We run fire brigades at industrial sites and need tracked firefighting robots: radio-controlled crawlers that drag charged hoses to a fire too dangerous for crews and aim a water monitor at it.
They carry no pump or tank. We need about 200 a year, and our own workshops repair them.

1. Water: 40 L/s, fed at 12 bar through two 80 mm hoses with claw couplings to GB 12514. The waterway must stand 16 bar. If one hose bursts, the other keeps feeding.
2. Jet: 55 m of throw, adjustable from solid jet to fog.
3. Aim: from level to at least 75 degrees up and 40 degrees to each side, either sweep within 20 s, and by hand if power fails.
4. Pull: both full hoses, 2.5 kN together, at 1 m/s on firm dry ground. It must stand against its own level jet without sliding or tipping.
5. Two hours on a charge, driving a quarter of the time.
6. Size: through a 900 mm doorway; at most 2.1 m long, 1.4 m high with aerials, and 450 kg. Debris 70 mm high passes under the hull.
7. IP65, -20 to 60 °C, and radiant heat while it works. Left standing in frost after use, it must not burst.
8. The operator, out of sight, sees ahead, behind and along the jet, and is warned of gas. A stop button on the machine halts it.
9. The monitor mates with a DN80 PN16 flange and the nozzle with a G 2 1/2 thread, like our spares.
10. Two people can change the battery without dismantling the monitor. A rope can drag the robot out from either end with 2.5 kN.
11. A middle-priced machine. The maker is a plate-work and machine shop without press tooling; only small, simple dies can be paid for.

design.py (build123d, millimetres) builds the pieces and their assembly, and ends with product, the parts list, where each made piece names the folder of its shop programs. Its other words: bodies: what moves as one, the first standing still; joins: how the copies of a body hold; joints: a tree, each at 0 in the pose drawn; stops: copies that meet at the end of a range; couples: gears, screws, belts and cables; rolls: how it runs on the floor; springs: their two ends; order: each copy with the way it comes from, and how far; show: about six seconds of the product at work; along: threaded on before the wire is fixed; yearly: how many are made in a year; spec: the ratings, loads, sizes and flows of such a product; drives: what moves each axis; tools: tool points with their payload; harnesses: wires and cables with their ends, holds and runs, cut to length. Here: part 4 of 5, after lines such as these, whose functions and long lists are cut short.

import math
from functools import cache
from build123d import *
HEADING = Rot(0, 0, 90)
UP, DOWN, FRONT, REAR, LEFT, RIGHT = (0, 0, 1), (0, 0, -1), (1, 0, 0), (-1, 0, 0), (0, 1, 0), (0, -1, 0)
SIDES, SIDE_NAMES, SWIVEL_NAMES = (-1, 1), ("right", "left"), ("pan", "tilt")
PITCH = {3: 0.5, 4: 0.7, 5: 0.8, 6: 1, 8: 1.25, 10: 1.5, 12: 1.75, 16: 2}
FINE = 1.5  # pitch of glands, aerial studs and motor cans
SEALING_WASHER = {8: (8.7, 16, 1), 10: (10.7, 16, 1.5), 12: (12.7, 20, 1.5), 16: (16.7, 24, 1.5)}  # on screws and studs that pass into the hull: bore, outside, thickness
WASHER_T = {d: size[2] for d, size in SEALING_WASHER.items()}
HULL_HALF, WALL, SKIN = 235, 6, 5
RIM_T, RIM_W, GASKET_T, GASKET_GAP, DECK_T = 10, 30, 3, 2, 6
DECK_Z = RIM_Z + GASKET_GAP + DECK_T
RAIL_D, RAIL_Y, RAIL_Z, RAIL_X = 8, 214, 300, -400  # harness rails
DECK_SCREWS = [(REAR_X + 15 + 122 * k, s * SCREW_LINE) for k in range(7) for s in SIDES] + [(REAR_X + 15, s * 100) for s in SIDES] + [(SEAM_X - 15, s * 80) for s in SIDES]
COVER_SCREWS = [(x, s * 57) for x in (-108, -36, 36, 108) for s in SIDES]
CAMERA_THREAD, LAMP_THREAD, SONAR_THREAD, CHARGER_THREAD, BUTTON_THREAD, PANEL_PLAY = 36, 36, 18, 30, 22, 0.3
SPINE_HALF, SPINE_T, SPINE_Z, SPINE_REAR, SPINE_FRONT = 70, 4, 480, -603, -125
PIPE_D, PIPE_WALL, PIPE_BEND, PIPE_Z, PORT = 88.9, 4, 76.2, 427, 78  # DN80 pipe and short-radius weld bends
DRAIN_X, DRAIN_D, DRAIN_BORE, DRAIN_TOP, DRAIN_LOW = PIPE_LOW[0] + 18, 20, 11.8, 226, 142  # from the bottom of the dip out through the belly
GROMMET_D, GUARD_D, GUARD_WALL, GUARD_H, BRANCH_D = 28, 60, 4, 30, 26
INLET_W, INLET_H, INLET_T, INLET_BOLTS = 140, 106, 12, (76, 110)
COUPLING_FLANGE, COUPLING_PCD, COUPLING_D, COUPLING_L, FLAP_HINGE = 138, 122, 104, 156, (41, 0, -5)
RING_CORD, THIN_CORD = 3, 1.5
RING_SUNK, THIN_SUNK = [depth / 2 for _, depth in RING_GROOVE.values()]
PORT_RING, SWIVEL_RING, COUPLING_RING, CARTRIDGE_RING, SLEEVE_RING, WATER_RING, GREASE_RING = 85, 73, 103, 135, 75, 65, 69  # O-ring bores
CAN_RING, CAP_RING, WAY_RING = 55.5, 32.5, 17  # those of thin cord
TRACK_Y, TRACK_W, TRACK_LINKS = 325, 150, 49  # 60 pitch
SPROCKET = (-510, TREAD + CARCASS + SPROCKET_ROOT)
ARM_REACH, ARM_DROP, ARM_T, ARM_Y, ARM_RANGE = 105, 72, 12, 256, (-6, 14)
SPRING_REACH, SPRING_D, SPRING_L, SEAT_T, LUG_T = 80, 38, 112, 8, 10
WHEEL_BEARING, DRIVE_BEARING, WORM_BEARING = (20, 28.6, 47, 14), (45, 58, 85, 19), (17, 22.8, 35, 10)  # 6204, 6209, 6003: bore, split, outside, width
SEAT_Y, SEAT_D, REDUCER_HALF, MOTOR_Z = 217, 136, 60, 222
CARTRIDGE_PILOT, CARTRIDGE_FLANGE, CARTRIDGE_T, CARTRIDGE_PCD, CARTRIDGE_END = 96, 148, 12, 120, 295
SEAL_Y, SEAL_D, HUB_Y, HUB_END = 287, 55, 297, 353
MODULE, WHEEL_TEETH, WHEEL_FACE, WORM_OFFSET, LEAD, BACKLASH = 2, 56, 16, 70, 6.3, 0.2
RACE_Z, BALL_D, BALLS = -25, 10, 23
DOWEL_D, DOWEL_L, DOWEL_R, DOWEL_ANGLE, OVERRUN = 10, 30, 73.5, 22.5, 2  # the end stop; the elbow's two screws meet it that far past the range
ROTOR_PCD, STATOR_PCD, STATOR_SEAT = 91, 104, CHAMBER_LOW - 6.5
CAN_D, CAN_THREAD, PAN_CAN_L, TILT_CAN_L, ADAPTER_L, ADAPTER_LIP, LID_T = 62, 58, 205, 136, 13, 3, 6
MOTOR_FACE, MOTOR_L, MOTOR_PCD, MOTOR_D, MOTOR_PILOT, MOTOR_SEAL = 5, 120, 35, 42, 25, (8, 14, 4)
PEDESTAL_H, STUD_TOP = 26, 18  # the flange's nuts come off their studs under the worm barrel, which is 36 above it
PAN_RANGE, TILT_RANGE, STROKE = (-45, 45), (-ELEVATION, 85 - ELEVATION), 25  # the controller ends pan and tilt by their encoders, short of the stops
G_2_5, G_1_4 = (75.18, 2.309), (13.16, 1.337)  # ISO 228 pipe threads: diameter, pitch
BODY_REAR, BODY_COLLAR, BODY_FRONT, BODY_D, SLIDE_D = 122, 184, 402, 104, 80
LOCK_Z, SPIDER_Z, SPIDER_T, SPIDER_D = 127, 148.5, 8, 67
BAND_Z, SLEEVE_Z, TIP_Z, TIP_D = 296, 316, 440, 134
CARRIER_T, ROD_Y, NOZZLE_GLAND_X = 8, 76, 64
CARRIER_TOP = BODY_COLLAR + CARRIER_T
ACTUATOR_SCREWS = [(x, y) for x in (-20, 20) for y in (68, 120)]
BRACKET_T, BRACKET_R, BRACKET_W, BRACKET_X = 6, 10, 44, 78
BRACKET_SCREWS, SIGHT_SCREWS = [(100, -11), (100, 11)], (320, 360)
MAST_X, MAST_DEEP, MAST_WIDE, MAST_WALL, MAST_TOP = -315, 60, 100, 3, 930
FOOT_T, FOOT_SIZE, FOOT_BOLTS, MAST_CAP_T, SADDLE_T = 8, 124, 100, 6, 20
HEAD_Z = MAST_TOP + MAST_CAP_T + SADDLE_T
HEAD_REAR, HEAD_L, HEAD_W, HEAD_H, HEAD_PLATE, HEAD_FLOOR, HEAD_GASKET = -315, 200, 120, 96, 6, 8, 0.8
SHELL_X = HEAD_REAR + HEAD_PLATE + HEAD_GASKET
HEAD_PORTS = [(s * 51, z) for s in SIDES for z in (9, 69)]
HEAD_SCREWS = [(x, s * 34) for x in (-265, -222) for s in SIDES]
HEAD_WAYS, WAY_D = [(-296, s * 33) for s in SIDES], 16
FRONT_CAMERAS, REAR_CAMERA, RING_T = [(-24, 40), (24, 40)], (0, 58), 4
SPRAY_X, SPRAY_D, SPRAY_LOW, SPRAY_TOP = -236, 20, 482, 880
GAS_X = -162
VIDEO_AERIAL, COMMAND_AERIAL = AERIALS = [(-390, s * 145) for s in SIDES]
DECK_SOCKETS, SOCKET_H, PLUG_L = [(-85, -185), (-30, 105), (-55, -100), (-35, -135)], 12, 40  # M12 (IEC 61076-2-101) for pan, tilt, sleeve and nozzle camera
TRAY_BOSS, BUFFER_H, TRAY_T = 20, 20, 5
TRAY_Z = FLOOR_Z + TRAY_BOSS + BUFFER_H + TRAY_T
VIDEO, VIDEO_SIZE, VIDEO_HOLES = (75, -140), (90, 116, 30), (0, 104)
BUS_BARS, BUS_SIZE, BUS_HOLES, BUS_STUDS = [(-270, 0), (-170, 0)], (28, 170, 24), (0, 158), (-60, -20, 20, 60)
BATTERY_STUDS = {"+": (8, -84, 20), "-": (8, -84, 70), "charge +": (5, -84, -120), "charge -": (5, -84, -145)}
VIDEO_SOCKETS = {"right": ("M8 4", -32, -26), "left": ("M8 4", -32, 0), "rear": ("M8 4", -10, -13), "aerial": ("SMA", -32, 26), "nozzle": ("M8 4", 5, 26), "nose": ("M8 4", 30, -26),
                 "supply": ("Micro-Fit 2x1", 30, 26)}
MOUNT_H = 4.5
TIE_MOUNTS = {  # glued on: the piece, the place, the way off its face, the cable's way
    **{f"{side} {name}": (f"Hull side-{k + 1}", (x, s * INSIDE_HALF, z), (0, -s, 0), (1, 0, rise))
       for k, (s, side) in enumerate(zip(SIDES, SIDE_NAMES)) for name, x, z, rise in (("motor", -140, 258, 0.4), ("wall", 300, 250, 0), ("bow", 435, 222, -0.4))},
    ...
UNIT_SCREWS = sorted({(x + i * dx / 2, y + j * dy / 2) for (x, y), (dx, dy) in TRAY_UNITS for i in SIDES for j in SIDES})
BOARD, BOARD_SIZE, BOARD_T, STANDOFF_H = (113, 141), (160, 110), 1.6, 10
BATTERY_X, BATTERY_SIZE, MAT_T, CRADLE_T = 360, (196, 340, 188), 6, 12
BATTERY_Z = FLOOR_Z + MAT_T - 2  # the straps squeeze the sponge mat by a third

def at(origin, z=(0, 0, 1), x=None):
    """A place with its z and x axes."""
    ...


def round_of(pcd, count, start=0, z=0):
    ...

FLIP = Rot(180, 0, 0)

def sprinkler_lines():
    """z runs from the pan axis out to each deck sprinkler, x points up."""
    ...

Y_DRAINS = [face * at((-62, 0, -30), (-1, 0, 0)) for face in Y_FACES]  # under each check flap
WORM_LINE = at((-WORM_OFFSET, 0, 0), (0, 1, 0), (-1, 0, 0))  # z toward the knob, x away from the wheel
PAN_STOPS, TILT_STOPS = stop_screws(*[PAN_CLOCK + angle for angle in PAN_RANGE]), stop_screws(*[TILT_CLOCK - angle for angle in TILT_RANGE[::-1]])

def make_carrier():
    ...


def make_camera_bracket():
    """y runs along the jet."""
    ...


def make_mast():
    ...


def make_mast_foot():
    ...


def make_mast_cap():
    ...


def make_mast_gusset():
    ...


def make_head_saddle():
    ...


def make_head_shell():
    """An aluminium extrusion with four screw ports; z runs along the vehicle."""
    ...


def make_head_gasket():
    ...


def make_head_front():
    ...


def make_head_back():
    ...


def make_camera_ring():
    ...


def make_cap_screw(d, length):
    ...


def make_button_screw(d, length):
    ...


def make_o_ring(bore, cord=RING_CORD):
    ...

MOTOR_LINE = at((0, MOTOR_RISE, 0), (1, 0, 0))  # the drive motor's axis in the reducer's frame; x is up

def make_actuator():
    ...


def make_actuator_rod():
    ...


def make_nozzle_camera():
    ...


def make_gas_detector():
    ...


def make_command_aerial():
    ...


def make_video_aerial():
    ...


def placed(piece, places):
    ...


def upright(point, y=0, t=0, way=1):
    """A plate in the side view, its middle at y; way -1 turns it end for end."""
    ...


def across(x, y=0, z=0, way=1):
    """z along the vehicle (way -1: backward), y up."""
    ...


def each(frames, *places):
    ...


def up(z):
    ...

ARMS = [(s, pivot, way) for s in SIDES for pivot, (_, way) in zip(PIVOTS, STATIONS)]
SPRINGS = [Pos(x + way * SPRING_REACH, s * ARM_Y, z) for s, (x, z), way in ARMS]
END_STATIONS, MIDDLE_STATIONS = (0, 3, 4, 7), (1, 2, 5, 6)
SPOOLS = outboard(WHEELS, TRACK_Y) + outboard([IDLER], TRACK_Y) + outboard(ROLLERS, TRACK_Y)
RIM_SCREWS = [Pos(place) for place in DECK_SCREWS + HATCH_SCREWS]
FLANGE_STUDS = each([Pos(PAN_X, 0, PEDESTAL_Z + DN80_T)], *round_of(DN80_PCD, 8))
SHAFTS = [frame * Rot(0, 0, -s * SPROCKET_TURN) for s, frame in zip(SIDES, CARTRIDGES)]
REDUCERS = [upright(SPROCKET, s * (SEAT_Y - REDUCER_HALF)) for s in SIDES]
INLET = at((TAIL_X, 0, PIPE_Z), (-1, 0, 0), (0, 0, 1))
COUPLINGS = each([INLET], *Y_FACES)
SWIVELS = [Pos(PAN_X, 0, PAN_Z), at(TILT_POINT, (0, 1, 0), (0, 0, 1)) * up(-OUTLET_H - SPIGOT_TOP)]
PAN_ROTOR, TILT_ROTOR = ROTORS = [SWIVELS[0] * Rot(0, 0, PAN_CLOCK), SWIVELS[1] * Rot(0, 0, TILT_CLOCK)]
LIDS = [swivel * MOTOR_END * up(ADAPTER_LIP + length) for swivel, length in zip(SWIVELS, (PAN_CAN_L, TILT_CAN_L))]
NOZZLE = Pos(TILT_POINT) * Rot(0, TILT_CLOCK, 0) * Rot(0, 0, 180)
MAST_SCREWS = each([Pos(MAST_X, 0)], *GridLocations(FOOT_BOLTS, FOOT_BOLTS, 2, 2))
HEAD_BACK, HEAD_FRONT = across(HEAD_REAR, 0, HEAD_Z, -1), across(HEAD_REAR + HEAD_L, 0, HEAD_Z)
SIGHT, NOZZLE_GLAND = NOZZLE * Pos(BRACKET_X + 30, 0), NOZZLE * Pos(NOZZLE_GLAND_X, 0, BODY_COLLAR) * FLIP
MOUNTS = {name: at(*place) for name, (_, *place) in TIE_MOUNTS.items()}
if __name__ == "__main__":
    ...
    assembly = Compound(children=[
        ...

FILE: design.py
        HEADING * NOZZLE * up(BODY_COLLAR) * make_carrier(),  # Carrier-1
        *placed(make_cap_screw(6, 70), each(each([NOZZLE], *round_of(ROTOR_PCD, 4, 45, BODY_REAR)), FLIP)),  # Carrier screw
        HEADING * NOZZLE * make_actuator(),  # Sleeve actuator-1
        HEADING * NOZZLE * Pos(0, ROD_Y) * make_actuator_rod(),  # Actuator rod-1
        HEADING * NOZZLE * Pos(0, ROD_Y, SLEEVE_Z) * make_cap_screw(6, 30),  # Rod screw-1
        *placed(make_cap_screw(5, 16), [NOZZLE * Pos(*place, BODY_COLLAR) * FLIP for place in ACTUATOR_SCREWS]),  # Actuator screw
        HEADING * NOZZLE * upright((0, 0)) * make_camera_bracket(),  # Camera bracket-1
        HEADING * SIGHT * make_nozzle_camera(),  # Nozzle camera-1
        *placed(make_cap_screw(5, 12), each([NOZZLE], *[at((BRACKET_X - BRACKET_T, 0, z), (-1, 0, 0)) for z in SIGHT_SCREWS], *[Pos(*place, CARRIER_TOP + BRACKET_T) for place in BRACKET_SCREWS])),  # Bracket screw

        HEADING * Pos(MAST_X, 0, SPINE_Z) * make_mast_foot(),  # Mast foot-1
        HEADING * Pos(MAST_X, 0, SPINE_Z + FOOT_T) * make_mast(),  # Mast-1
        HEADING * up(MAST_TOP) * make_mast_cap(),  # Mast cap-1
        HEADING * upright((MAST_X + MAST_DEEP / 2, MAST_TOP), 23, SKIN) * make_mast_gusset(),  # Mast gusset-1
        *placed(make_cap_screw(8, 25), each(MAST_SCREWS, up(SPINE_Z + FOOT_T))),  # Mast screw
        HEADING * Pos(MAST_X, 0, SPINE_Z + RING_SUNK) * make_o_ring(COUPLING_RING),  # Mast O-ring-1
        HEADING * up(MAST_TOP + MAST_CAP_T) * make_head_saddle(),  # Head saddle-1
        *placed(make_o_ring(WAY_RING, THIN_CORD), each([up(HEAD_Z - SADDLE_T + THIN_SUNK), up(HEAD_Z - THIN_SUNK)], *map(Pos, HEAD_WAYS))),  # Saddle O-ring
        HEADING * across(SHELL_X, 0, HEAD_Z) * make_head_shell(),  # Head shell-1
        *placed(make_cap_screw(6, 35), [Pos(*place, MAST_TOP) * FLIP for place in HEAD_SCREWS]),  # Saddle screw
        *placed(make_head_gasket(), each([HEAD_BACK, HEAD_FRONT], up(-HEAD_PLATE - (1 + HEAD_GASKET) / 2))),  # Head gasket
        HEADING * HEAD_BACK * up(-HEAD_PLATE) * make_head_back(),  # Head back-1
        HEADING * HEAD_FRONT * up(-HEAD_PLATE) * make_head_front(),  # Head front-1
        *placed(make_button_screw(5, 16), each([HEAD_BACK, HEAD_FRONT], *map(Pos, HEAD_PORTS))),  # Head screw
        HEADING * HEAD_BACK * Pos(REAR_CAMERA) * make_camera_ring(),  # Camera ring-1
        HEADING * Pos(*VIDEO_AERIAL, DECK_Z) * make_video_aerial(),  # Video antenna-1
        HEADING * Pos(*COMMAND_AERIAL, DECK_Z) * make_command_aerial(),  # Command antenna-1
        HEADING * Pos(GAS_X, 0, SPINE_Z) * make_gas_detector(),  # Gas detector-1
    ])


# ---------------------------------------------------------------- Product

def numbers(vector, digits=3):
    return [round(n, digits) + 0.0 for n in vector]


def point(where, frame=Location()):
    """A point of a frame on the vehicle, as the product stands."""
    return numbers((HEADING * frame * Pos(where)).position)


def way(direction, frame=Location()):
    return numbers((HEADING * frame * Pos(direction)).position - (HEADING * frame).position, 6)


def nth(k, *names):
    """The copies in the k-th of several like units; (name, n) where a unit has n of them."""
    counted = [name if isinstance(name, tuple) else (name, 1) for name in names]
    return [f"{name}-{k * n + i + 1}" for name, n in counted for i in range(n)]


def first(*names):
    return nth(0, *names)


def threads(male, d, pitch, start, end, places=(Location(),)):
    return [{"male": male, "d": d, "pitch": pitch, "from": numbers((place * up(start)).position), "to": numbers((place * up(end)).position)} for place in places]


RED, BLACK, WHITE, STAINLESS, ZINC, RUBBER = "#d8261c paint", "black paint", "white paint", "stainless steel", "zinc steel", "black rubber"
S235, S355, C45, V2A, ALUMINIUM = "mild steel S235", "structural steel S355", "steel C45", "stainless steel 304", "aluminium 6061-T6"
MADE = [
    (S355, RED, "Hull side, Belly, Nose, Rear wall, Inlet pillar, Bulkhead, Harness rail, Rim, Drive seat, Spring lug, Stop pin, Idler guide, Tray boss, Battery cradle, Drain guard"),
    (S235, RED, "Deck, Hatch, Service cover, Spine, Spine front, Mast boss"),
    (S355, BLACK, "Swing arm, Arm boss, Wheel axle, Spring seat, Idler fork, Tension post, Side plate, Hub cap, Camera bracket"),
    (S235, BLACK, "Mast, Mast foot, Mast cap, Mast gusset"),
    (C45, "blackened steel", "Cartridge, Sprocket hub, Pivot post, Roller post, Idler axle, Bearing spacer, Outer spacer"),
    ("alloy steel 42CrMo4", "steel", "Drive shaft, Worm"),
    ("wear steel 450 HB", BLACK, "Sprocket"),
    ("spring steel", BLACK, "End spring, Middle spring"),
    (V2A, STAINLESS, "Tail, Main pipe, Down pipe, Drain pipe, Pipe flange, Branch socket, Spray pipe, Head sprinkler, Spray deflector, Spider, Stem, Vane, Baffle"),
    (V2A, RED, "Inlet flange, Riser elbow, Return bend"),
    (V2A, BLACK, "Y inlet, Outlet elbow"),
    ("stainless steel 420", RED, "Swivel housing"),
    ("stainless steel 420", STAINLESS, "Spigot"),
    (ALUMINIUM, RED, "Pedestal, Worm cap"),
    (ALUMINIUM, BLACK, "Road wheel, Idler, Return roller, Hand knob, Handwheel, Motor adapter, Pan motor can, Tilt motor can, Can lid, Nozzle adapter, Nozzle body, Sleeve, Carrier, Head saddle, Head front, Head back"),
    (ALUMINIUM, "aluminium", "Tray, Sleeve band"),
    (ALUMINIUM, WHITE, "Camera ring"),
    ("aluminium 6063-T6", BLACK, "Head shell"),
    (S235, ZINC, "Battery strap"),
    ("phosphor bronze", "bronze", "Worm wheel"),
    ("rubber NR", RUBBER, "Tyre"),
    ("rubber EPDM", RUBBER, "Nozzle gasket, Head gasket, Cover gasket"),
    ("rubber EPDM", "#c8283c plastic", "Coupling guard"),
    ("foam", RUBBER, "Deck gasket, Battery mat"),
    ("FR4", "green plastic", "Control board"),
]
CAN_NECK_L = ADAPTER_L - ADAPTER_LIP
MADE_THREADS = {
    "Motor adapter": threads(True, CAN_THREAD, FINE, ADAPTER_L, ADAPTER_LIP + 3),
    "Can lid": threads(True, CAN_THREAD, FINE, CAN_NECK_L, 3),
    "Pan motor can": threads(False, CAN_THREAD, FINE, 3, 11, [up(0), up(PAN_CAN_L) * FLIP]),
    "Tilt motor can": threads(False, CAN_THREAD, FINE, 3, 11, [up(0), up(TILT_CAN_L) * FLIP]),
    "Nozzle adapter": threads(True, *G_2_5, SPIDER_Z - 2.5, LOCK_Z + 5),
    "Nozzle body": threads(False, *G_2_5, BODY_REAR, SPIDER_Z - 6),
    "Spray pipe": threads(True, SPRAY_D, FINE, 0, 16, [up(0), up(SPRAY_TOP - SPRAY_LOW) * FLIP]),
    "Branch socket": threads(False, SPRAY_D, FINE, 14, -3, [up(SPRAY_LOW - PIPE_Z - PIPE_D / 2)]),
    "Head sprinkler": threads(False, SPRAY_D, FINE, -14, 3),
}
FASTENERS = {
    "ISO4762 M3x6": "Board screw", "ISO4762 M3x10": "Motor screw", "ISO4762 M4x10": "Unit screw", "ISO4762 M4x16": "Cap screw",
    "ISO4762 M3x20": "Adapter screw", "ISO4762 M4x30": "Band screw", "ISO4762 M5x8": "Clip screw", "ISO4762 M5x12": "Bracket screw", "ISO4762 M5x16": "Actuator screw",
    "ISO4762 M6x10": "Tray screw", "ISO4762 M6x20": "Coupling screw, Outlet screw", "ISO4762 M6x30": "Rod screw", "ISO4762 M6x35": "Saddle screw", "ISO4762 M6x50": "Housing screw",
    "ISO4762 M6x45": "Wheel screw", "ISO4762 M6x70": "Carrier screw", "ISO4762 M8x10": "Stop screw", "ISO4762 M8x12": "Strap screw", "ISO4762 M8x25": "Seat screw, Mast screw",
    "ISO4762 M8x45": "Baffle screw", "ISO4762 M10x45": "Cartridge screw", "ISO7380 M5x12": "Cover screw", "ISO7380 M5x16": "Head screw",
    "ISO4017 M10x25": "Sprocket bolt, Post bolt, Plate bolt, Inlet bolt", "ISO4017 M12x25": "Hub bolt", "ROD M16x65": "Pedestal stud",
    "ISO4026 M4x6": "Set screw", "ISO4026 M6x16": "Lock screw", "ISO4026 M12x20": "Ball plug",
}
STANDARD = {
    **{f"{screw} A2 with thread lock": names for screw, names in FASTENERS.items()},
    "ISO4017 M16x160 stainless": "Tension screw", "ISO4032 M16 stainless": "Tension nut, Pedestal nut", "ISO7040 M16 stainless": "Wheel nut",
    "ISO4032 M12 stainless with thread lock": "Eye nut", "ISO4032 M16 stainless with thread lock": "Post nut",
    "ISO7089 M10": "Plate washer", "ISO7089 M16 stainless": "Pedestal washer", "BEARING 6003": "Worm bearing inner, Worm bearing outer",
    f"ORING {CARTRIDGE_RING}x3": "Cartridge O-ring", f"ORING {PORT_RING}x3": "Port O-ring", f"ORING {COUPLING_RING}x3": "Coupling O-ring, Mast O-ring", f"ORING {SWIVEL_RING}x3": "Swivel O-ring",
    f"ORING {SLEEVE_RING}x3": "Sleeve O-ring", f"ORING {WATER_RING}x3": "Water O-ring", f"ORING {GREASE_RING}x3": "Grease O-ring",
    f"ORING {CAN_RING}x1.5": "Can O-ring, Adapter O-ring", f"ORING {CAP_RING}x1.5": "Cap O-ring", f"ORING {WAY_RING}x1.5": "Saddle O-ring",
}


def bought(name, finish, material, grams, screws=None, **more):
    return {"bought": name, "finish": finish, "material": material, "grams": grams, **({"threads": screws} if screws else {}), **more}


GEAR_RATIO = 35  # 3.1 kN of pull at 1.2 m/s, and 1.5 m/s running light
TRACTION = f"brushless gear motor 48 V 2 kW, 3750 rpm light, 6.4 N m at 3000 rpm, bevel gearbox {GEAR_RATIO}:1 with hollow shaft 35, spring brake 8 N m, absolute SSI encoder"
SERVO = "DC motor 24 V 2.2 A with planetary gearbox 42, 100:1, 60 rpm, 5 N m, shaft 8 x 25 with keyway, and absolute multiturn encoder"
ACTUATOR = "linear actuator 24 V 1 A, 400 N, 5 mm/s, stroke 25, self-locking, with potentiometer, IP67"
COUPLING = "fire hose coupling KY80 (GB 12514), flanged, PN16, with check valve"
STOP = "latching emergency stop switch, 22 hole, 30 head, 2 NC 24 V 3 A, IP67"
CAMERA = "flush camera M36, 24 V 2 W, IP68 (day camera; the head's left front one thermal)"
LAMP = "LED headlamp 24 V 10 W, IP68"
GAUGE = "glycerine-filled pressure gauge, dial 49, 16 bar, G1/4"
BIG_BEARING = "deep groove ball bearing 6209-2RS, 45 x 85 x 19"
SEALED_BEARING = "deep groove ball bearing 6204-2RS C4, 20 x 47 x 14, with waterproof grease"
THIN_BEARING = "thin section ball bearing 61820-2RS, stainless, 100 x 125 x 13, radial, 18.3 kN"
DECK_CONNECTORS = {"Motor": "8 pins 2 A, A-coded", "Sleeve": "5 pins 4 A, A-coded", "Camera": "4 pins 4 A, D-coded"}
UNITS = {
    "Reducer case": bought(TRACTION, "grey paint", "aluminium", 5500, threads(False, 10, 1.5, 0, -20, each([up(REDUCER_HALF), FLIP * up(REDUCER_HALF)], *round_of(CARTRIDGE_PCD, 6)))),
    "Reducer output": bought(TRACTION, "steel", "steel", 2800),
    "Drive motor stator": bought(TRACTION, BLACK, "steel", 7400),
    "Drive motor rotor": bought(TRACTION, "steel", "steel", 2900),
    "Drive brake": bought(TRACTION, ZINC, "steel", 2100),
    "Drive encoder": bought(TRACTION, "black plastic", "aluminium", 200),
    "Drive bearing inner": bought(BIG_BEARING, "steel", "steel", 140),
    "Drive bearing outer": bought(BIG_BEARING, "steel", "steel", 280),
    "Wheel bearing inner": bought(SEALED_BEARING, "steel", "steel", 35),
    "Wheel bearing outer": bought(SEALED_BEARING, "steel", "steel", 75),
    "Top bearing inner": bought(THIN_BEARING, STAINLESS, "stainless steel 420", 130),
    "Top bearing outer": bought(THIN_BEARING, STAINLESS, "stainless steel 420", 180),
    "Swivel ball": bought(f"hardened stainless ball {BALL_D}, ISO 3290 G28", STAINLESS, "stainless steel 420", 4.1),
    "Stop dowel": bought(f"stainless dowel pin ISO 2338, {DOWEL_D} m6 x {DOWEL_L}", STAINLESS, V2A, 18),
    "Drive seal": bought(f"rotary shaft seal {SEAL_D} x {DRIVE_BEARING[2]} x 8, type AS, nbr", RUBBER, "rubber NBR", 38),
    "Worm seal": bought("rotary shaft seal 12 x 22 x 7, type AS, nbr", RUBBER, "rubber NBR", 3),
    "Motor seal": bought("rotary shaft seal 8 x 14 x 4, type A, nbr", RUBBER, "rubber NBR", 1),
    "Circlip": bought("shaft circlip DIN 471 45 x 1.75, groove 42.5 x 1.85", "blackened steel", "spring steel", 8, flexible=True),
    "Reducer key": bought("parallel key DIN6885 A 10 x 8 x 50, steel C45", "steel", C45, 30),
    "Hub key": bought("parallel key DIN6885 A 12 x 8 x 50, steel C45", "steel", C45, 36),
    "Worm key": bought("parallel key DIN6885 A 2 x 2 x 14, steel C45", "steel", C45, 0.4),
    "Wheel washer": bought("washer ISO 7092 M16, 17 x 28 x 2.5, stainless", STAINLESS, V2A, 7.7),
    "Arm bush": bought("oiled bronze flange bush ISO 2795, 25/32/39 x 25", "bronze", "sintered bronze", 60),
    "Towing eye": bought("eye bolt DIN580 M12, 340 kg, stainless A2", STAINLESS, V2A, 163, threads(True, 12, 1.75, 0, -20.5)),
    **{name: bought(f"bonded sealing washer M{d}, {' x '.join(map(str, SEALING_WASHER[d]))}", STAINLESS, V2A, grams)
       for name, d, grams in (("Cartridge washer", 10, 1.2), ("Post washer", 10, 1.2), ("Eye washer", 12, 1.4), ("Stud washer", 16, 2.5))},
    "Deck screw": bought("button head screw M8 x 20 with captive sealing washer 16 and locking patch, stainless", STAINLESS, V2A, 12, threads(True, 8, PITCH[8], -WASHER_T[8], -20)),
    "Deck spacer": bought("washer DIN 1441, 9 x 16 x 2, stainless", STAINLESS, V2A, 2.2),
    "Vent": bought("pressure-equalising membrane vent M12 x 1.5, IP68", STAINLESS, V2A, 12, threads(True, 12, FINE, 0, -6)),
    "Track": bought(f"endless rubber track {TRACK_W} x 60 x {TRACK_LINKS}, flame-retardant, with steel cords and cores", RUBBER, "rubber", 26500),
    "Tray buffer": bought("rubber buffer mount 20 x 20 M6, stud 18 mm and tapped hole", RUBBER, "rubber", 20, threads(True, 6, 1, 0, -18) + threads(False, 6, 1, BUFFER_H, BUFFER_H - 6)),
    "Standoff": bought("brass board standoff M3, 10 high, with stud", "brass", "brass", 2, threads(True, 3, 0.5, 0, -6) + threads(False, 3, 0.5, STANDOFF_H, STANDOFF_H - 6)),
    "Motor driver": bought("brushless servo driver 48 V, 50 A, 120 A peak, CAN, brake output, safe torque off input", "aluminium", "aluminium", 900),
    "Converter": bought("isolated DC-DC converter 48 V to 24 V 10 A, potted", "aluminium", "aluminium", 320),
    "Video transmitter": bought("COFDM video transmitter, five camera inputs with their supply, 24 V 25 W", "aluminium", "aluminium", 380),
    "Command radio": bought("two-way remote control radio 433 MHz, CAN, 24 V 3 W, with an operator's panel that sounds and shows gas warnings", "aluminium", "aluminium", 180),
    "Main fuse": bought("bolt-down fuse 125 A 80 V in its holder", "black plastic", "PA6", 110),
    "Auxiliary fuse": bought("bolt-down fuse 7.5 A 80 V in its holder", "black plastic", "PA6", 35),
    "Contactor": bought("sealed DC contactor 150 A 80 V, coil 24 V 6 W", "black plastic", "PA6", 420),
    "Precharge relay": bought("precharge module: relay 80 V 5 A, coil 24 V 1 W, with resistor 22 ohm 50 W, potted, with leads", "aluminium", "aluminium", 90),
    "Bus bar": bought("bus bar 150 A, four studs M8", "black plastic", "PA6", 230),
    "Battery": bought("LiFePO4 battery pack 48 V 60 Ah, 250 A peak, with protection board, thermistor, fused charging port, 150 W heater fed by that port to hold 20 C, and two handles", "dark grey paint", "steel", 28000),
    "Emergency stop button": bought(STOP, "red plastic", "PA6", 35, threads(True, BUTTON_THREAD, 1, 0, -13)),
    "Emergency stop contacts": bought(STOP, "black plastic", "PA6", 25),
    "Isolator switch": bought("battery isolator key switch 150 A 60 V, IP67", "black plastic", "PA6", 190, threads(True, BUTTON_THREAD, 1, 10, -SKIN)),
    "Switch nut": bought("ring nut M22 x 1", "chrome", "brass", 10, threads(False, BUTTON_THREAD, 1, 0, 5)),
    "Charge socket": bought("charging socket 2-pole 25 A 60 V with screw cap, IP67", "chrome", "zinc", 140, threads(True, CHARGER_THREAD, FINE, 0, -16)),
    "Socket nut": bought("ring nut M30 x 1.5", "chrome", "brass", 15, threads(False, CHARGER_THREAD, FINE, 0, 5)),
    "Alarm": bought("sound and light alarm 24 V 3 W, stainless, IP66", STAINLESS, V2A, 280, threads(True, 16, FINE, 0, -8)),
    "Headlamp": bought(LAMP, BLACK, "aluminium", 240, threads(True, LAMP_THREAD, FINE, 0, -25)),
    "Headlamp lens": bought(LAMP, "clear", "glass", 16),
    "Obstacle sensor": bought("ultrasonic sensor M18, 24 V 1 W, 0.2 to 2 m, IP67", "chrome", "brass", 45, threads(True, SONAR_THREAD, 1, 0, -45)),
    "Sensor nut": bought("ring nut M18 x 1", "chrome", "brass", 9, threads(False, SONAR_THREAD, 1, 0, 5)),
    "Camera": bought(CAMERA, BLACK, "aluminium", 120, threads(True, CAMERA_THREAD, FINE, 0, -44)),
    "Camera window": bought(CAMERA, "#101820 plastic", "glass", 5),
    "Panel nut": bought("ring nut M36 x 1.5", "chrome", "brass", 19, threads(False, CAMERA_THREAD, FINE, 0, 5)),
    "Half bend": bought("butt-weld elbow 45 degrees, 88.9 x 4, R 76.2", STAINLESS, V2A, 500),
    "Quarter bend": bought("butt-weld elbow 90 degrees, 88.9 x 4, R 76.2, with a 20 drain hole", STAINLESS, V2A, 1010),
    "Hose coupling": bought(COUPLING, BLACK, "aluminium", 1200),
    "Check flap": bought(COUPLING, STAINLESS, V2A, 140),
    "Deck sprinkler": bought("full cone spray nozzle 90 degrees, bore 2, stud M10 x 1", "brass", "brass", 16, threads(True, 10, 1, 0, -8)),  # they wet hatch, nose and the front of the tracks
    "Drain valve": bought("automatic drain valve G1/4, PN25, open under 0.3 bar", STAINLESS, V2A, 35, threads(True, *G_1_4, 0, -10)),
    "Drain grommet": bought(f"sealing grommet for tube {DRAIN_D}, hole {GROMMET_D}, plate {SKIN}, EPDM, IP67", RUBBER, "rubber EPDM", 6),
    "Grease nipple": bought("cone grease nipple AM6", ZINC, "steel", 3, threads(True, 6, 1, 0, -5.5)),
    "Gear motor": bought(SERVO, "steel", "steel", 409, threads(False, 3, 0.5, 0, 7, round_of(MOTOR_PCD, 4))),
    "Gear motor shaft": bought(SERVO, "steel", "steel", 11),
    "Small gland": bought("brass cable gland M12 x 1.5, cable 3 to 6.5 mm, IP68", "chrome", "brass", 14, threads(True, 12, FINE, 0, -6)),
    "Large gland": bought("brass cable gland M16 x 1.5, insert for two cables of 4 mm, IP68", "chrome", "brass", 24, threads(True, 16, FINE, 0, -6)),
    **{f"{name} socket": bought(f"M12 panel socket, {pins}, with leads, stud M16 x 1.5, IP68", "chrome", "brass", 20,
                                threads(True, 16, FINE, 0, -DECK_T) + threads(False, 12, 1, SOCKET_H, SOCKET_H - 9)) for name, pins in DECK_CONNECTORS.items()},
    **{f"{name} plug": bought(f"M12 cable plug, {pins}, field-wired, IP68", "chrome", "brass", 30, threads(True, 12, 1, 0, -8)) for name, pins in DECK_CONNECTORS.items()},
    "Pressure gauge": bought(GAUGE, "brass", "brass", 85, threads(True, *G_1_4, 0, -11)),
    "Gauge dial": bought(GAUGE, "#f0e6b4 paint", "aluminium", 3),
    "Tie mount": bought("bonded cable tie mount 19 x 19, heat-stabilised", "black plastic", "PA6", 1),
    "Cable clip": bought("cushioned cable clip 8 x 12 for M5", ZINC, "steel", 7),
    "Sleeve actuator": bought(ACTUATOR, BLACK, "aluminium", 820, threads(False, 5, 0.8, CARRIER_TOP, CARRIER_TOP + 10, map(Pos, ACTUATOR_SCREWS))),
    "Actuator rod": bought(ACTUATOR, STAINLESS, V2A, 65, threads(False, 6, 1, BAND_Z, BAND_Z - 13)),
    "Nozzle camera": bought("bullet camera 24 V 2 W, IP68", BLACK, "aluminium", 380, threads(False, 5, 0.8, 0, 10, [at((-30, 0, z), FRONT) for z in SIGHT_SCREWS])),
    "Video antenna": bought("collinear whip antenna 580 MHz, stud M16, SMA", BLACK, "steel", 60, threads(True, 16, FINE, 0, -8)),
    "Command antenna": bought("whip antenna 433 MHz with loading coils, stud M16, SMA", BLACK, "steel", 140, threads(True, 16, FINE, 0, -8)),
    "Gas detector": bought("four-gas detector (CH4, CO, H2S, O2), CAN, 24 V 2 W, IP66", BLACK, "aluminium", 450, threads(True, 16, FINE, 0, -4)),
}
PIECES = {
    **{name: {"folder": name.lower().replace(" ", "_"), "material": material, "finish": finish, **({"threads": MADE_THREADS[name]} if name in MADE_THREADS else {})}
       for material, finish, names in MADE for name in names.split(", ")},
    **{name: {"bought": part} for part, names in STANDARD.items() for name in names.split(", ")},
    **UNITS,
}

BODIES, JOINS, JOINTS, STOPS, COUPLES, COILS, DRIVES = {"hull": first("Hull side")}, [], [], [], [], [], []


def join(kind, pieces, others):
    JOINS.extend([piece, other, kind] for piece in pieces for other in others)


def joint(name, on, frame, copies, kind="hinge", **more):
    """A body that turns about, or slides along, the frame's z."""
    BODIES[name] = copies
    JOINTS.append({"name": name, "type": kind, "on": on, "moves": name, "at": point((0, 0, 0), frame), "axis": way(UP, frame), **more})


def put(copies, direction, travel, frame=Location(), **more):
    return {"put": copies, "from": way(direction, frame), "travel": travel, **more}


def put_by(copies, *moves, frame=Location(), **more):
    return {"put": copies, "path": [way(move, frame) for move in moves], **more}


def group(name, start, *steps):
    return {"group": name, "steps": [{"put": start}, *steps]}


# Hull

TUB = first("Belly", "Nose", "Tail", "Rear wall")
join("weld", first(("Hull side", 2)), TUB + first("Rim", ("Bulkhead", 2)))
join("weld", first("Belly"), first("Nose", "Tail", ("Bulkhead", 2), ("Tray boss", 6), "Battery cradle", "Drain guard"))
join("weld", first("Nose"), first("Rim"))  # all seams of the tub are welded throughout, and leak-tested
join("weld", first("Rear wall"), first("Tail", "Rim", "Inlet pillar"))
join("weld", first("Inlet pillar"), first("Tail"))
join("weld", first(("Harness rail", 2)), first(("Bulkhead", 2)))
for k in range(2):
    join("weld", nth(k, "Hull side"), nth(k, "Drive seat", ("Spring lug", 4), ("Stop pin", 4), "Idler guide"))
MOUNT_COPIES = {name: f"Tie mount-{k + 1}" for k, name in enumerate(TIE_MOUNTS)}
JOINS += [[copy, TIE_MOUNTS[name][0], "glue"] for name, copy in MOUNT_COPIES.items()]


def mounts_on(piece):
    return [copy for name, copy in MOUNT_COPIES.items() if TIE_MOUNTS[name][0] == piece]


OUT_OF_TAIL, OUT_OF_NOSE = ((150, 0, 0), (0, 15, 300)), ((-200, 0, 0), (0, 0, 300))
HULL_ORDER = [
    *[group(f"{side} side", nth(k, "Hull side"), put(nth(k, "Drive seat"), (0, -s, 0), 40), put(nth(k, ("Spring lug", 4), ("Stop pin", 4), "Idler guide"), (0, s, 0), 60))
      for k, (s, side) in enumerate(zip(SIDES, SIDE_NAMES))],
    group("frames", first("Harness rail"), put(first(("Bulkhead", 2)), FRONT, 400), put(nth(1, "Harness rail"), FRONT, 700)),
    {"put": ["@right side"]},
    *[put([piece], LEFT, 500) for piece in TUB + ["@frames", "@left side"]],
    put(first(("Tray boss", 6), "Battery cradle"), UP, 300), put(first("Rim"), UP, 50), put(first("Inlet pillar"), UP, 120), put(first("Drain guard"), DOWN, 60), put(first("Drain grommet"), UP, 300),
    *[put_by(mounts_on(piece), off, (0, 0, 300)) for piece, off in (("Hull side-1", (0, 60, 0)), ("Hull side-2", (0, -60, 0)), ("Tail-1", (150, 0, -30)), ("Nose-1", (-100, 0, 100)))],
    put(first(("Towing eye", 2), "Emergency stop button", "Charge socket", "Vent"), REAR, 80), put(first("Alarm"), UP, 120),
    put_by(first(("Eye washer", 2), "Switch nut", "Socket nut", "Isolator switch"), *OUT_OF_TAIL), put_by(first(("Eye nut", 2), "Emergency stop contacts"), *OUT_OF_TAIL),
    put(nth(1, "Switch nut"), REAR, 80),
    put(nth(1, ("Towing eye", 2)) + first(("Headlamp", 2), ("Headlamp lens", 2), "Obstacle sensor") + nth(3, "Camera", "Camera window"), FRONT, 80),
    put_by(nth(1, ("Eye washer", 2), ("Panel nut", 3)) + first("Sensor nut"), *OUT_OF_NOSE), put_by(nth(1, ("Eye nut", 2)), *OUT_OF_NOSE),
]


# Running gear

def wheel(j, name, on, rim, tyres=()):
    """The j-th wheel on its two bearings: its joint, and the step that builds it."""
    joint(name, on, upright((SPOOLS[j].position.X, SPOOLS[j].position.Z), SPOOLS[j].position.Y, way=-1), [*rim, *tyres, *nth(j, ("Wheel bearing outer", 2))])
    join("press", rim, nth(j, ("Wheel bearing outer", 2)))
    join("glue", rim, tyres)
    inboard, outer = [nth(2 * j + i, "Wheel bearing inner", "Wheel bearing outer") + list(tyres[i:i + 1]) for i in range(2)]
    return group(name, rim, put(inboard, DOWN, 60, SPOOLS[j]), put(nth(j, "Bearing spacer"), UP, 100, SPOOLS[j]), put(outer, UP, 60, SPOOLS[j]))


def station(j):
    """The j-th road wheel on its sprung arm."""
    s, pivot, lean = ARMS[j]
    arm, out = f"arm {j + 1}", (0, s, 0)
    spring = nth(END_STATIONS.index(j), "End spring") if j in END_STATIONS else nth(MIDDLE_STATIONS.index(j), "Middle spring")
    lower_seat, upper_seat, inner_bush, outer_bush = [[copy] for copy in nth(j, ("Spring seat", 2), ("Arm bush", 2))]
    carried = nth(j, "Swing arm", "Arm boss", ("Arm bush", 2), "Wheel axle", "Wheel washer", "Wheel nut", ("Wheel bearing inner", 2), "Bearing spacer") + lower_seat + nth(2 + j, "Grease nipple")
    joint(arm, "hull", upright(pivot, s * ARM_Y, way=lean), carried, range=ARM_RANGE)
    join("weld", nth(j, "Swing arm"), nth(j, "Arm boss", "Wheel axle") + lower_seat)
    join("press", nth(j, "Arm boss"), inner_bush + outer_bush)
    STOPS.extend({"joint": arm, "at": end, "between": nth(j, "Swing arm", "Stop pin")} for end in ARM_RANGE)
    COILS.append({"copy": spring[0], "from": [arm, point((0, 0, 0), SPRINGS[j])], "to": ["hull", point((0, 0, SPRING_L), SPRINGS[j])]})
    return [
        wheel(j, f"wheel {j + 1}", arm, nth(j, "Road wheel"), nth(j, ("Tyre", 2))),
        group(arm, nth(j, "Swing arm"), put(nth(j, "Arm boss", "Wheel axle"), out, 40), put(lower_seat, UP, 90), put(inner_bush, (0, -s, 0), 40), put(nth(2 + j, "Grease nipple"), DOWN, 100),
              put(outer_bush + [f"@wheel {j + 1}"], out, 130), *[put(nth(j, name), out, 40) for name in ("Wheel washer", "Wheel nut")], put(spring, UP, 90), put(upper_seat, UP, 30)),
        put([f"@{arm}"], out, 200), put(nth(j, "Seat screw"), UP, 120),
    ]


def tensioner(k, side, out):
    locking, setting, backing = [[copy] for copy in nth(k, ("Tension nut", 3))]
    return [
        wheel(8 + k, f"{side} idler", "hull", nth(k, "Idler")),
        group(f"{side} fork", nth(k, "Idler fork"), put(nth(k, "Tension screw"), FRONT, 260), *[put(piece, REAR, 160) for piece in (locking, setting, nth(k, "Tension post"), backing)]),
        group(f"{side} tensioner", nth(k, "Idler axle"), put([f"@{side} idler"], out, 130), put(nth(k, "Outer spacer"), out, 40), put([f"@{side} fork"], REAR, 90)),
        put([f"@{side} tensioner"], out, 200), *[put_by(nth(k, name), Vector(out) * -60, (0, 0, 200)) for name in ("Post washer", "Post bolt")],
    ]


def track_drive(k, side, out):
    drive, shaft = f"{side} drive", SHAFTS[k]
    turning = nth(k, "Sprocket", "Sprocket hub", ("Sprocket bolt", 6), "Hub cap", "Hub bolt", "Drive shaft", "Hub key", "Reducer key", "Circlip", ("Drive bearing inner", 2), "Reducer output")
    joint(drive, "hull", upright(SPROCKET, out[1] * TRACK_Y, way=-1), turning)
    joint(f"{side} motor", "hull", REDUCERS[k] * MOTOR_LINE * up(175), nth(k, "Drive motor rotor"))
    join("press", nth(k, "Drive shaft"), nth(k, ("Drive bearing inner", 2)))
    join("press", nth(k, "Cartridge"), nth(k, ("Drive bearing outer", 2), "Drive seal"))
    COUPLES.append({"follows": f"{side} motor", "drive": drive, "ratio": GEAR_RATIO, "between": nth(k, "Drive motor rotor", "Reducer output"), "unit": True})
    DRIVES.append({"joint": drive, "by": nth(k, "Drive motor stator", "Drive motor rotor"), "rated": 210, "peak": 460, "speed": 640, "brake": True})
    inner, outer = [nth(2 * k + i, "Drive bearing inner", "Drive bearing outer") for i in range(2)]
    return [
        put_by(nth(k, "Reducer case", "Reducer output", "Drive motor stator", "Drive motor rotor", "Drive brake", "Drive encoder"), Vector(out) * -20, (80, 0, 80), (0, 0, 300)),
        group(f"{side} cartridge", nth(k, "Drive shaft"), *[put(piece, DOWN, 160, shaft) for piece in (outer, nth(k, "Cartridge"), inner, nth(k, "Circlip", "Cartridge O-ring"))],
              put(nth(k, "Drive seal"), UP, 80, shaft), put(nth(k, "Reducer key", "Hub key"), FRONT, 80, shaft)),
        put([f"@{side} cartridge"], out, 260),
        *[put(nth(k, name), out, 260) for name in (("Cartridge washer", 6), ("Cartridge screw", 6), "Sprocket hub", "Sprocket", ("Sprocket bolt", 6), "Hub cap", "Hub bolt")],
    ]


def running_gear(k):
    side, out = SIDE_NAMES[k], (0, SIDES[k], 0)
    steps = [put(nth(k, ("Pivot post", 4), ("Roller post", 2)), out, 90), *[put_by(nth(k, (name, 6)), Vector(out) * -35, (0, 0, 260)) for name in ("Stud washer", "Post nut")]]
    steps += track_drive(k, side, out) + [step for j in range(4) for step in station(4 * k + j)] + tensioner(k, side, out)
    followers = [(f"{side} idler", f"Idler-{k + 1}")] + [(f"wheel {j + 1}", f"Tyre-{2 * j + 1 + k}") for j in range(4 * k, 4 * k + 4)]
    for j in (2 * k, 2 * k + 1):
        steps += [wheel(10 + j, f"roller {j + 1}", "hull", nth(j, "Return roller")), put([f"@roller {j + 1}"], out, 130), put(nth(2 + j, "Outer spacer"), out, 40)]
        followers.append((f"roller {j + 1}", f"Return roller-{j + 1}"))
    COUPLES.extend({"follows": name, "drive": f"{side} drive", "between": [copy, f"Sprocket-{k + 1}"], "belt": f"Track-{k + 1}"} for name, copy in followers)
    steps.append({"put": nth(k, "Track"), "in_place": "wound"})  # it is endless: laid round sprocket, wheels and rollers, lifted over the idler drawn right back, then tensioned
    return steps + [put(nth(k, name), out, 50) for name in ("Side plate", ("Plate washer", 8), ("Plate bolt", 8))]


GEAR_ORDER = running_gear(0) + running_gear(1)

# Electrics and deck

join("glue", first("Battery mat"), first("Belly"))
TRAY_ORDER = [
    put(first(("Tray buffer", 6), "Battery mat"), UP, 300),
    group("tray", first("Tray"), put(first(("Motor driver", 2), "Converter", "Video transmitter", "Command radio", "Main fuse", "Auxiliary fuse", "Contactor", "Precharge relay", ("Bus bar", 2), ("Standoff", 6)), UP, 30),
          put(first(("Unit screw", len(UNIT_SCREWS)), "Control board"), UP, 90), put(first(("Board screw", 6)), UP, 90)),
    put_by(["@tray"], (0, 0, 80), (-13, 0, 0), (0, 0, 200)),
    put(first(("Tray screw", 6)), UP, 300),
]
WATERWAY = first("Deck", "Pipe flange", "Quarter bend", "Half bend", "Down pipe") + nth(1, "Half bend") + first("Main pipe", "Inlet flange", "Spine", "Deck")
for piece, other in zip(WATERWAY, WATERWAY[1:]):
    join("weld", [piece], [other])
join("weld", first("Spine front"), first("Spine", "Deck"))
join("weld", first("Branch socket"), first("Main pipe", "Spine"))
join("weld", first("Drain pipe"), first("Quarter bend"))
join("weld", first("Inlet flange"), first("Deck"))
join("weld", first(("Mast boss", 4)), first("Spine"))
RIM_SPACERS, RIM_FIXINGS = [first((name, len(RIM_SCREWS))) for name in ("Deck spacer", "Deck screw")]
join("glue", RIM_SPACERS, first("Rim"))  # so that none drops into the hull when it is opened
# Every seam of the waterway is welded in the open, and tested at 18 bar before the spine covers it.
DECK_WELDING = [
    group("spine", first("Spine"), put(first(("Mast boss", 4)), DOWN, 120)),
    group("water main", first("Main pipe"), put(first("Branch socket"), UP, 40), put(first("Inlet flange"), REAR, 40), put(nth(1, "Half bend"), FRONT, 40), put(first("Down pipe"), (1, 0, -1), 40)),
    group("dip", first("Pipe flange"), put(first("Quarter bend"), DOWN, 40), put(first("Half bend"), REAR, 40), put(first("Drain pipe"), DOWN, 40)),
    group("deck", first("Deck"), put(["@dip"], DOWN, 200), put(["@water main"], (-1, 0, 1), 220), *[put(piece, UP, 160) for piece in (first("Spine front"), ["@spine"])],
          put(mounts_on("Deck-1")[:-1], DOWN, 250), put_by(mounts_on("Deck-1")[-1:], (0, 0, -10), (0, 300, 0))),
]
# The deck is wired on the bench, with its mast. Its leads hang forward and are plugged through the hatch before the battery goes in, the command aerial's through the left service opening.
# To lift it, the monitor comes off and eye nuts go on its studs.
DECK_ORDER = [
    put(first("Deck gasket"), UP, 60), put(RIM_SPACERS, UP, 60), put(["@wired deck"], UP, 300), put(RIM_FIXINGS[:len(DECK_SCREWS)], UP, 900), put(nth(2, "Drain valve"), DOWN, 150),
    *[put(first(name), UP, 900) for name in (("Cover gasket", 2), ("Service cover", 2), ("Cover screw", 2 * len(COVER_SCREWS)))],
]
# The battery is lifted out by its handles through the hatch, with the monitor panned right and its nozzle up; the main fuse lies just behind it.
BATTERY_ORDER = [put(pieces, UP, 1200) for pieces in (first("Battery"), first(("Battery strap", 2)), first(("Strap screw", 4)))]
HATCH_ORDER = [put(first("Hatch"), UP, 900), put(RIM_FIXINGS[len(DECK_SCREWS):], UP, 900)]
INLET_ORDER = [group("inlet", first("Y inlet"), put(first(("Drain valve", 2)), UP, 40, INLET * Y_DRAINS[0])), put(first("Port O-ring"), REAR, 150), put(["@inlet"], REAR, 150)]
INLET_ORDER += [put_by(nth(k, "Inlet bolt"), (-28, 0, 0), (0, 0, math.copysign(110, place.position.X)), (-400, 0, 0)) for k, place in enumerate(GridLocations(*INLET_BOLTS, 2, 2))]
for k in range(2):
    join("press", nth(k, "Coupling guard"), nth(k, "Hose coupling"))  # the rubber ring is stretched on
    joint(f"{SIDE_NAMES[k]} check flap", "hull", COUPLINGS[k] * at(FLAP_HINGE, RIGHT), nth(k, "Check flap"), range=(0, 65), holds_by="load")  # water opens it; its weight and back pressure shut it
    INLET_ORDER += [put(nth(k, *names), UP, 160, COUPLINGS[k]) for names in (["Coupling O-ring"], ["Hose coupling", "Check flap"], [("Coupling screw", 6)], ["Coupling guard"])]


# Monitor

def swivel_case(k):
    return nth(k, "Swivel housing", ("Housing screw", 6), ("Swivel ball", BALLS), "Ball plug", ("Worm bearing outer", 2), "Worm cap", "Worm seal", ("Cap screw", 4), "Grease nipple",
               "Top bearing outer", "Stop dowel", "Motor seal", "Motor adapter", ("Adapter screw", 4), "Gear motor", ("Motor screw", 4), "Can lid", "Cap O-ring", "Adapter O-ring", "Can O-ring", "Small gland") + nth(k + 2, "Can O-ring", "Port O-ring")

def swivel(k, on, limits, elbow, carried, handle):
    """A worm-driven swivel: its joints, its groups, and the steps that build it on the flange before it."""
    name, frame, worm = SWIVEL_NAMES[k], SWIVELS[k], SWIVELS[k] * WORM_LINE
    seals = nth(k, "Water O-ring", "Grease O-ring")
    joint(name, on, frame * Rot(180 * k, 0, 0), nth(k, "Spigot", "Top bearing inner", "Swivel O-ring", "Worm wheel", ("Wheel screw", 6), ("Stop screw", 2)) + seals + carried, range=limits)
    joint(f"{name} worm", on, worm, nth(k, "Worm", ("Worm bearing inner", 2), "Set screw", "Gear motor shaft", "Worm key") + handle)
    join("press", nth(k, "Top bearing inner"), nth(k, "Spigot"))
    join("glue", nth(k, "Top bearing outer"), nth(k, "Swivel housing"))
    join("press", nth(k, "Motor adapter"), nth(k, "Motor seal"))
    join("press", nth(k, "Worm"), nth(k, ("Worm bearing inner", 2)))
    join("press", nth(k, "Swivel housing"), nth(k, ("Worm bearing outer", 2), "Stop dowel"))
    join("press", nth(k, "Worm cap"), nth(k, "Worm seal"))
    COUPLES.append({"follows": f"{name} worm", "drive": name, "ratio": -SIDES[k] * WHEEL_TEETH, "between": nth(k, "Worm", "Worm wheel")})
    DRIVES.append({"joint": name, "by": nth(k, "Gear motor", "Gear motor shaft"), "rated": 80, "peak": 140, "speed": 6.4})  # 5 N m x 56 at 0.29 efficiency, with poor grease
    far, near = [nth(2 * k + i, "Worm bearing inner", "Worm bearing outer") for i in range(2)]
    feed = [put([ball], LEFT, 500, frame, **({"turn": {"at": point((0, 0, 0), frame), "axis": way(UP, frame), "angle": -i * 360 / BALLS}} if i else {}))
            for i, ball in enumerate(nth(k, ("Swivel ball", BALLS)))]
    return [
        group(f"{name} housing", nth(k, "Swivel housing"), put(far, UP, 120, worm), put(nth(k, "Grease nipple"), FRONT, 30, worm), put(nth(k, "Stop dowel"), UP, 30, frame)),
        group(f"{name} rotor", nth(k, "Spigot"), put(nth(k, "Worm wheel"), DOWN, 70, frame), put(seals, DOWN, 30, frame), put(nth(k, "Top bearing inner", "Top bearing outer", "Swivel O-ring"), UP, 30, frame),
              put(elbow, UP, 30, frame), put(nth(k, ("Wheel screw", 6)), DOWN, 100, frame),
              *[put([screw], UP, 30, ROTORS[k] * place) for screw, place in zip(nth(k, ("Stop screw", 2)), (PAN_STOPS, TILT_STOPS)[k])]),
        group(f"{name} motor", nth(k, "Motor adapter"), put(nth(k, "Motor seal"), DOWN, 30, worm), put(nth(k, "Gear motor", "Gear motor shaft", "Can O-ring"), DOWN, 40, worm), put(nth(k, ("Motor screw", 4), "Adapter O-ring"), UP, 40, worm),
              put(nth(k, "Worm key"), FRONT, 40, worm)),
        group(f"{name} cap", nth(k, "Worm cap"), put(nth(k, "Cap O-ring"), DOWN, 30, worm)),
        group(f"{name} lid", nth(k, "Can lid"), put(nth(k + 2, "Can O-ring"), UP, 20, worm), put(nth(k, "Small gland"), DOWN, 20, worm)),
    ], [
        *[put(piece, UP, 900, frame) for piece in (nth(k + 2, "Port O-ring"), [f"@{name} housing"], nth(k, ("Housing screw", 6)), [f"@{name} rotor"])],
        *feed[::-1], put(nth(k, "Ball plug"), LEFT, 500, frame),
        put_by(nth(k, "Worm"), (0, 0, 8 * LEAD), (0, 0, 500), frame=worm, lead=LEAD, at=point((0, 0, 0), worm)),
        *[put(piece, UP, 500, worm) for piece in (near, [f"@{name} cap"], nth(k, ("Cap screw", 4), "Worm seal"), handle)],
        put_by([f"@{name} motor"], (0, 0, -20), (6, 0, 0), (0, 0, -500), frame=worm), put(nth(k, ("Adapter screw", 4)), DOWN, 500, worm),
        *[put_by([piece], (0, 0, -CAN_NECK_L - clear), (6, 0, 0), (0, 0, -500), frame=worm) for piece, clear in ((f"{name.title()} motor can-1", 4.5), (f"@{name} lid", 0.5))],
        put_by(nth(k, "Set screw"), (55, 0, 0), (0, 0, 600), frame=worm),
    ]


NOZZLE_PIECES = first("Nozzle adapter", ("Outlet screw", 6), "Nozzle body", "Lock screw", "Nozzle gasket", "Spider", "Stem", ("Vane", 3), "Baffle", "Baffle screw", ("Sleeve O-ring", 2), "Carrier",
                      ("Carrier screw", 4), "Sleeve actuator", ("Actuator screw", 4), "Camera bracket", "Nozzle camera", ("Bracket screw", 4)) + ["Large gland-1", "Swivel O-ring-3"]
join("weld", first("Riser elbow"), first("Return bend"))
join("weld", first("Stem"), first("Spider", ("Vane", 3)))
PAN_GROUPS, PAN_STEPS = swivel(0, "hull", PAN_RANGE, ["@loop"], first("Riser elbow", "Return bend", "Pressure gauge", "Gauge dial", "Cable clip", "Clip screw", "Tilt motor can") + swivel_case(1), first("Hand knob"))
TILT_GROUPS, TILT_STEPS = swivel(1, "pan", numbers(TILT_RANGE, 1), first("Outlet elbow"), first("Outlet elbow") + NOZZLE_PIECES, first("Handwheel"))
MONITOR_ORDER = [
    *TILT_GROUPS,
    group("loop", first("Riser elbow"), put(first("Return bend"), RIGHT, 30), *TILT_STEPS, put(first("Pressure gauge", "Gauge dial", "Cable clip"), UP, 60), put(first("Clip screw"), UP, 80)),
    *PAN_GROUPS,
    group("stem", first("Stem"), put(first("Spider"), DOWN, 30, NOZZLE), put(first(("Vane", 3)), UP, 160, NOZZLE)),
    group("sleeve", first("Sleeve"), put(first("Sleeve band"), DOWN, 20, NOZZLE), put(first(("Band screw", 4)), DOWN, 50, NOZZLE)),
    group("sight", first("Camera bracket"), put(first("Nozzle camera"), FRONT, 60, NOZZLE), put(first(("Bracket screw", 2)), REAR, 30, NOZZLE)),
    group("nozzle", first("Nozzle body"), put(["@stem"], DOWN, 300, NOZZLE), put(first("Carrier", "Baffle"), UP, 250, NOZZLE),
          put(first("Sleeve actuator", "Actuator rod", ("Sleeve O-ring", 2), "Baffle screw"), UP, 250, NOZZLE),
          put(first(("Carrier screw", 4), ("Actuator screw", 4), "Nozzle gasket") + ["Large gland-1"], DOWN, 100, NOZZLE),
          put(["@sleeve"], UP, 150, NOZZLE), put(first("Rod screw") + ["@sight"], UP, 280, NOZZLE),
          put_by(nth(1, ("Bracket screw", 2)), (0, 0, 20), (80, 0, 0), frame=NOZZLE)),
    group("monitor", first("Pedestal"), *[put(nth(k, "Deck sprinkler"), UP, 30, line) for k, line in enumerate(sprinkler_lines())], *PAN_STEPS,  # built and pressure-tested on the bench
          *[put(piece, UP, 600, NOZZLE) for piece in (["Swivel O-ring-3"], first("Nozzle adapter"), first(("Outlet screw", 6)), ["@nozzle"])], put(first("Lock screw"), LEFT, 400)),
    put(first(("Pedestal stud", 8)) + nth(1, "Port O-ring"), UP, 900), put(["@monitor"], UP, 900),
    *[put_by(nth(k, name), (0, 0, lift), (55, 0, 0), (0, 0, 900) if k == 4 else (700, 0, 0), frame=stud)
      for k, stud in enumerate(FLANGE_STUDS) for name, lift in (("Pedestal washer", STUD_TOP + 1), ("Pedestal nut", STUD_TOP - 2))],
    put(first(("Motor plug", 2), "Sleeve plug", "Camera plug"), UP, 900),
]
joint("sleeve", "tilt", NOZZLE * up(SLEEVE_Z), first("Sleeve", "Sleeve band", ("Band screw", 4), "Actuator rod", "Rod screw"), "slide", range=(-STROKE, 0))
STOPS += [{"joint": "sleeve", "at": end, "between": first("Actuator rod", "Sleeve actuator")} for end in (-STROKE, 0)]
DRIVES.append({"joint": "sleeve", "by": first("Sleeve actuator", "Actuator rod"), "rated": 400, "peak": 600, "speed": 5})

# Mast

join("weld", first("Mast"), first("Mast foot", "Mast cap", "Mast gusset"))
join("weld", first("Mast cap"), first("Mast gusset"))
join("weld", first("Head sprinkler"), first("Spray deflector"))
join("glue", first("Camera ring"), first("Head back"))
MAST_ORDER = [
    group("saddle", first("Head saddle"), *[put(nth(k, ("Saddle O-ring", 2)), side, 10) for k, side in enumerate((DOWN, UP))]),
    group("head front", first("Head front"), put(first(("Camera", 2), ("Camera window", 2)), FRONT, 60), put(first(("Panel nut", 2)) + ["Head gasket-2"], REAR, 60)),
    group("head back", first("Head back"), put(first("Camera ring"), REAR, 20), put(nth(2, "Camera", "Camera window"), REAR, 70), put(["Panel nut-3", "Head gasket-1"], FRONT, 60)),
    group("mast", first("Mast foot"), put(first("Mast"), UP, 20), *[put([piece], UP, 180) for piece in ("Mast gusset-1", "Mast cap-1", "@saddle", "Head shell-1")],
          put_by(first(("Saddle screw", 4)), (0, 0, -45), (200, 0, 0)), *[put_by([copy], (0, -s * 15, 0), (-150, 0, 0)) for s, copy in zip(SIDES, mounts_on("Head shell-1"))],
          put(["@head front"], FRONT, 60), put(nth(1, ("Head screw", 4)), FRONT, 40)),
    group("sprinkler", first("Head sprinkler"), put(first("Spray deflector"), UP, 40)),
    group("wired deck", ["@deck"], put(first(("Motor socket", 2), "Sleeve socket", "Camera socket", "Gas detector", "Command antenna", "Video antenna"), UP, 160),
          *[put(piece, UP, 800) for piece in (first("Spray pipe", "Mast O-ring"), ["@sprinkler"], ["@mast"])],
          *[put_by(nth(k, "Mast screw"), (0, 0, 300), (0, math.copysign(450, place.position.Y), 0)) for k, place in enumerate(MAST_SCREWS)],
          put(["@head back"], REAR, 800), put(first(("Head screw", 4)), REAR, 800)),
]

# 48 V: battery, main fuse, isolator, contactor, bus bars, drivers. 24 V: auxiliary fuse before the contactor, converter, control board.
# The precharge relay fills the drivers' capacitors through 22 ohm; the contactor closes once their voltage is over 36 V and has stopped rising, and a bus that is live before that shows it welded.
# One contact of the stop button breaks both coils, the other the drivers' safe torque off inputs; either stops the tracks, and the spring brakes close.
# The first also switches off the board's three motor bridges, and the worms and the actuator hold the monitor where it stands.
# Single wires wear a braided sleeve wherever they cross a cut edge of the hull.
# Rubber boots on the lugs cover the 48 V studs; left undrawn

HARNESSES = []
CORE_COLOURS = ("white", "brown", "green", "yellow", "grey", "pink", "blue", "red")  # DIN 47100
MAINS, FEED, PHASE = "25 mm2 silicone", "16 mm2 silicone", "10 mm2 silicone"
TRAY_FITTED, SOCKETS_FITTED, MAST_FITTED, DECK_FITTED, BATTERY_FITTED, MONITOR_FITTED = "Tray screw-1", "Motor socket-1", "@mast", "Deck screw-1", "Strap screw-1", "Motor plug-1"


def harness(name, after, ends, holds, runs, **conductors):
    HARNESSES.append({"name": name, "after": after, "ends": ends, "holds": holds, "runs": runs, **conductors})


def end(copy, by, where, out, frame=Location(), **more):
    return {"on": copy, "by": by, "at": point(where, frame), "out": way(out, frame), **more}


def ring(copy, middle, size, stud, out, floor=TRAY_Z, **more):
    d, x, y = stud
    return end(copy, f"ring M{d}", (x, y, size[2]), out, Pos(*middle, floor), row=UP, **more)


def socket(copy, middle, size, mouth, **more):
    kind, x, y = mouth
    return end(copy, kind, (x, y, size[2]), UP, Pos(*middle, TRAY_Z), row=way(FRONT), keyed="label", **more)


def battery_ring(pole):
    return ring("Battery-1", (BATTERY_X, 0), BATTERY_SIZE, BATTERY_STUDS[pole], REAR, BATTERY_Z, after=BATTERY_FITTED)


def bus_ring(bar, stud, out):
    return ring(f"Bus bar-{bar + 1}", BUS_BARS[bar], BUS_SIZE, (8, 0, BUS_STUDS[stud]), out)


def video_socket(name, **more):
    return socket("Video transmitter-1", VIDEO, VIDEO_SIZE, VIDEO_SOCKETS[name], **more)


def plugs(*references, **more):
    return {reference: {"board": "Control board-1", "ref": reference, "keyed": "label", **more} for reference in references}


def breakout(where, along=FRONT, frame=Location()):
    return {"at": point(where, frame), "along": way(along, frame)}


def tie(copy, where, along=FRONT):
    return {"tie": copy, **breakout(where, along)}


def rail_ties(k, places, inboard=0, below=0):
    """Ties t1, t2 and so on along a harness rail, the bundle's middle that far from the rail's."""
    return {f"t{i + 1}": tie(f"Harness rail-{k + 1}", (x, SIDES[k] * (RAIL_Y - inboard), RAIL_Z - below)) for i, x in enumerate(places)}


def mount_ties(d, *names):
    """Ties round a bundle that thick and each of these mounts."""
    return {name: {"tie": MOUNT_COPIES[name], **breakout((0, 0, MOUNT_H + d / 2), FRONT, MOUNTS[name])} for name in names}


def gland(copy, frame):
    return {"by": copy, **breakout((0, 0, 8), UP, frame)}


def run(*stops, **more):
    return {"via": [point(stop) if isinstance(stop, tuple) else stop for stop in stops], **more}


def wires(start, finish, nets, size, amps, pin=1):
    """Single wires from that pin on to the other end's first pins."""
    return [[net, f"{start}.{pin + i}", f"{finish}.{i + 1}", f"{size} {CORE_COLOURS[i]}", amps] for i, net in enumerate(nets.split())]


def cable(kind, d, start, finish, nets, amps, loaded=2):
    return {"kind": kind, "d": d, "from": start, "to": finish, "cores": [[net, str(i + 1), str(i + 1), CORE_COLOURS[i], amps if i < loaded else 0.02] for i, net in enumerate(nets.split())]}


def camera_cable(start, finish):
    return cable("4x0.14 screened robot cable", 4, start, finish, "CAMERA_24V GND VIDEO+ VIDEO-", 0.1)


def coax(start, finish):
    return {"kind": "coax RG316", "d": 2.5, "from": start, "to": finish}
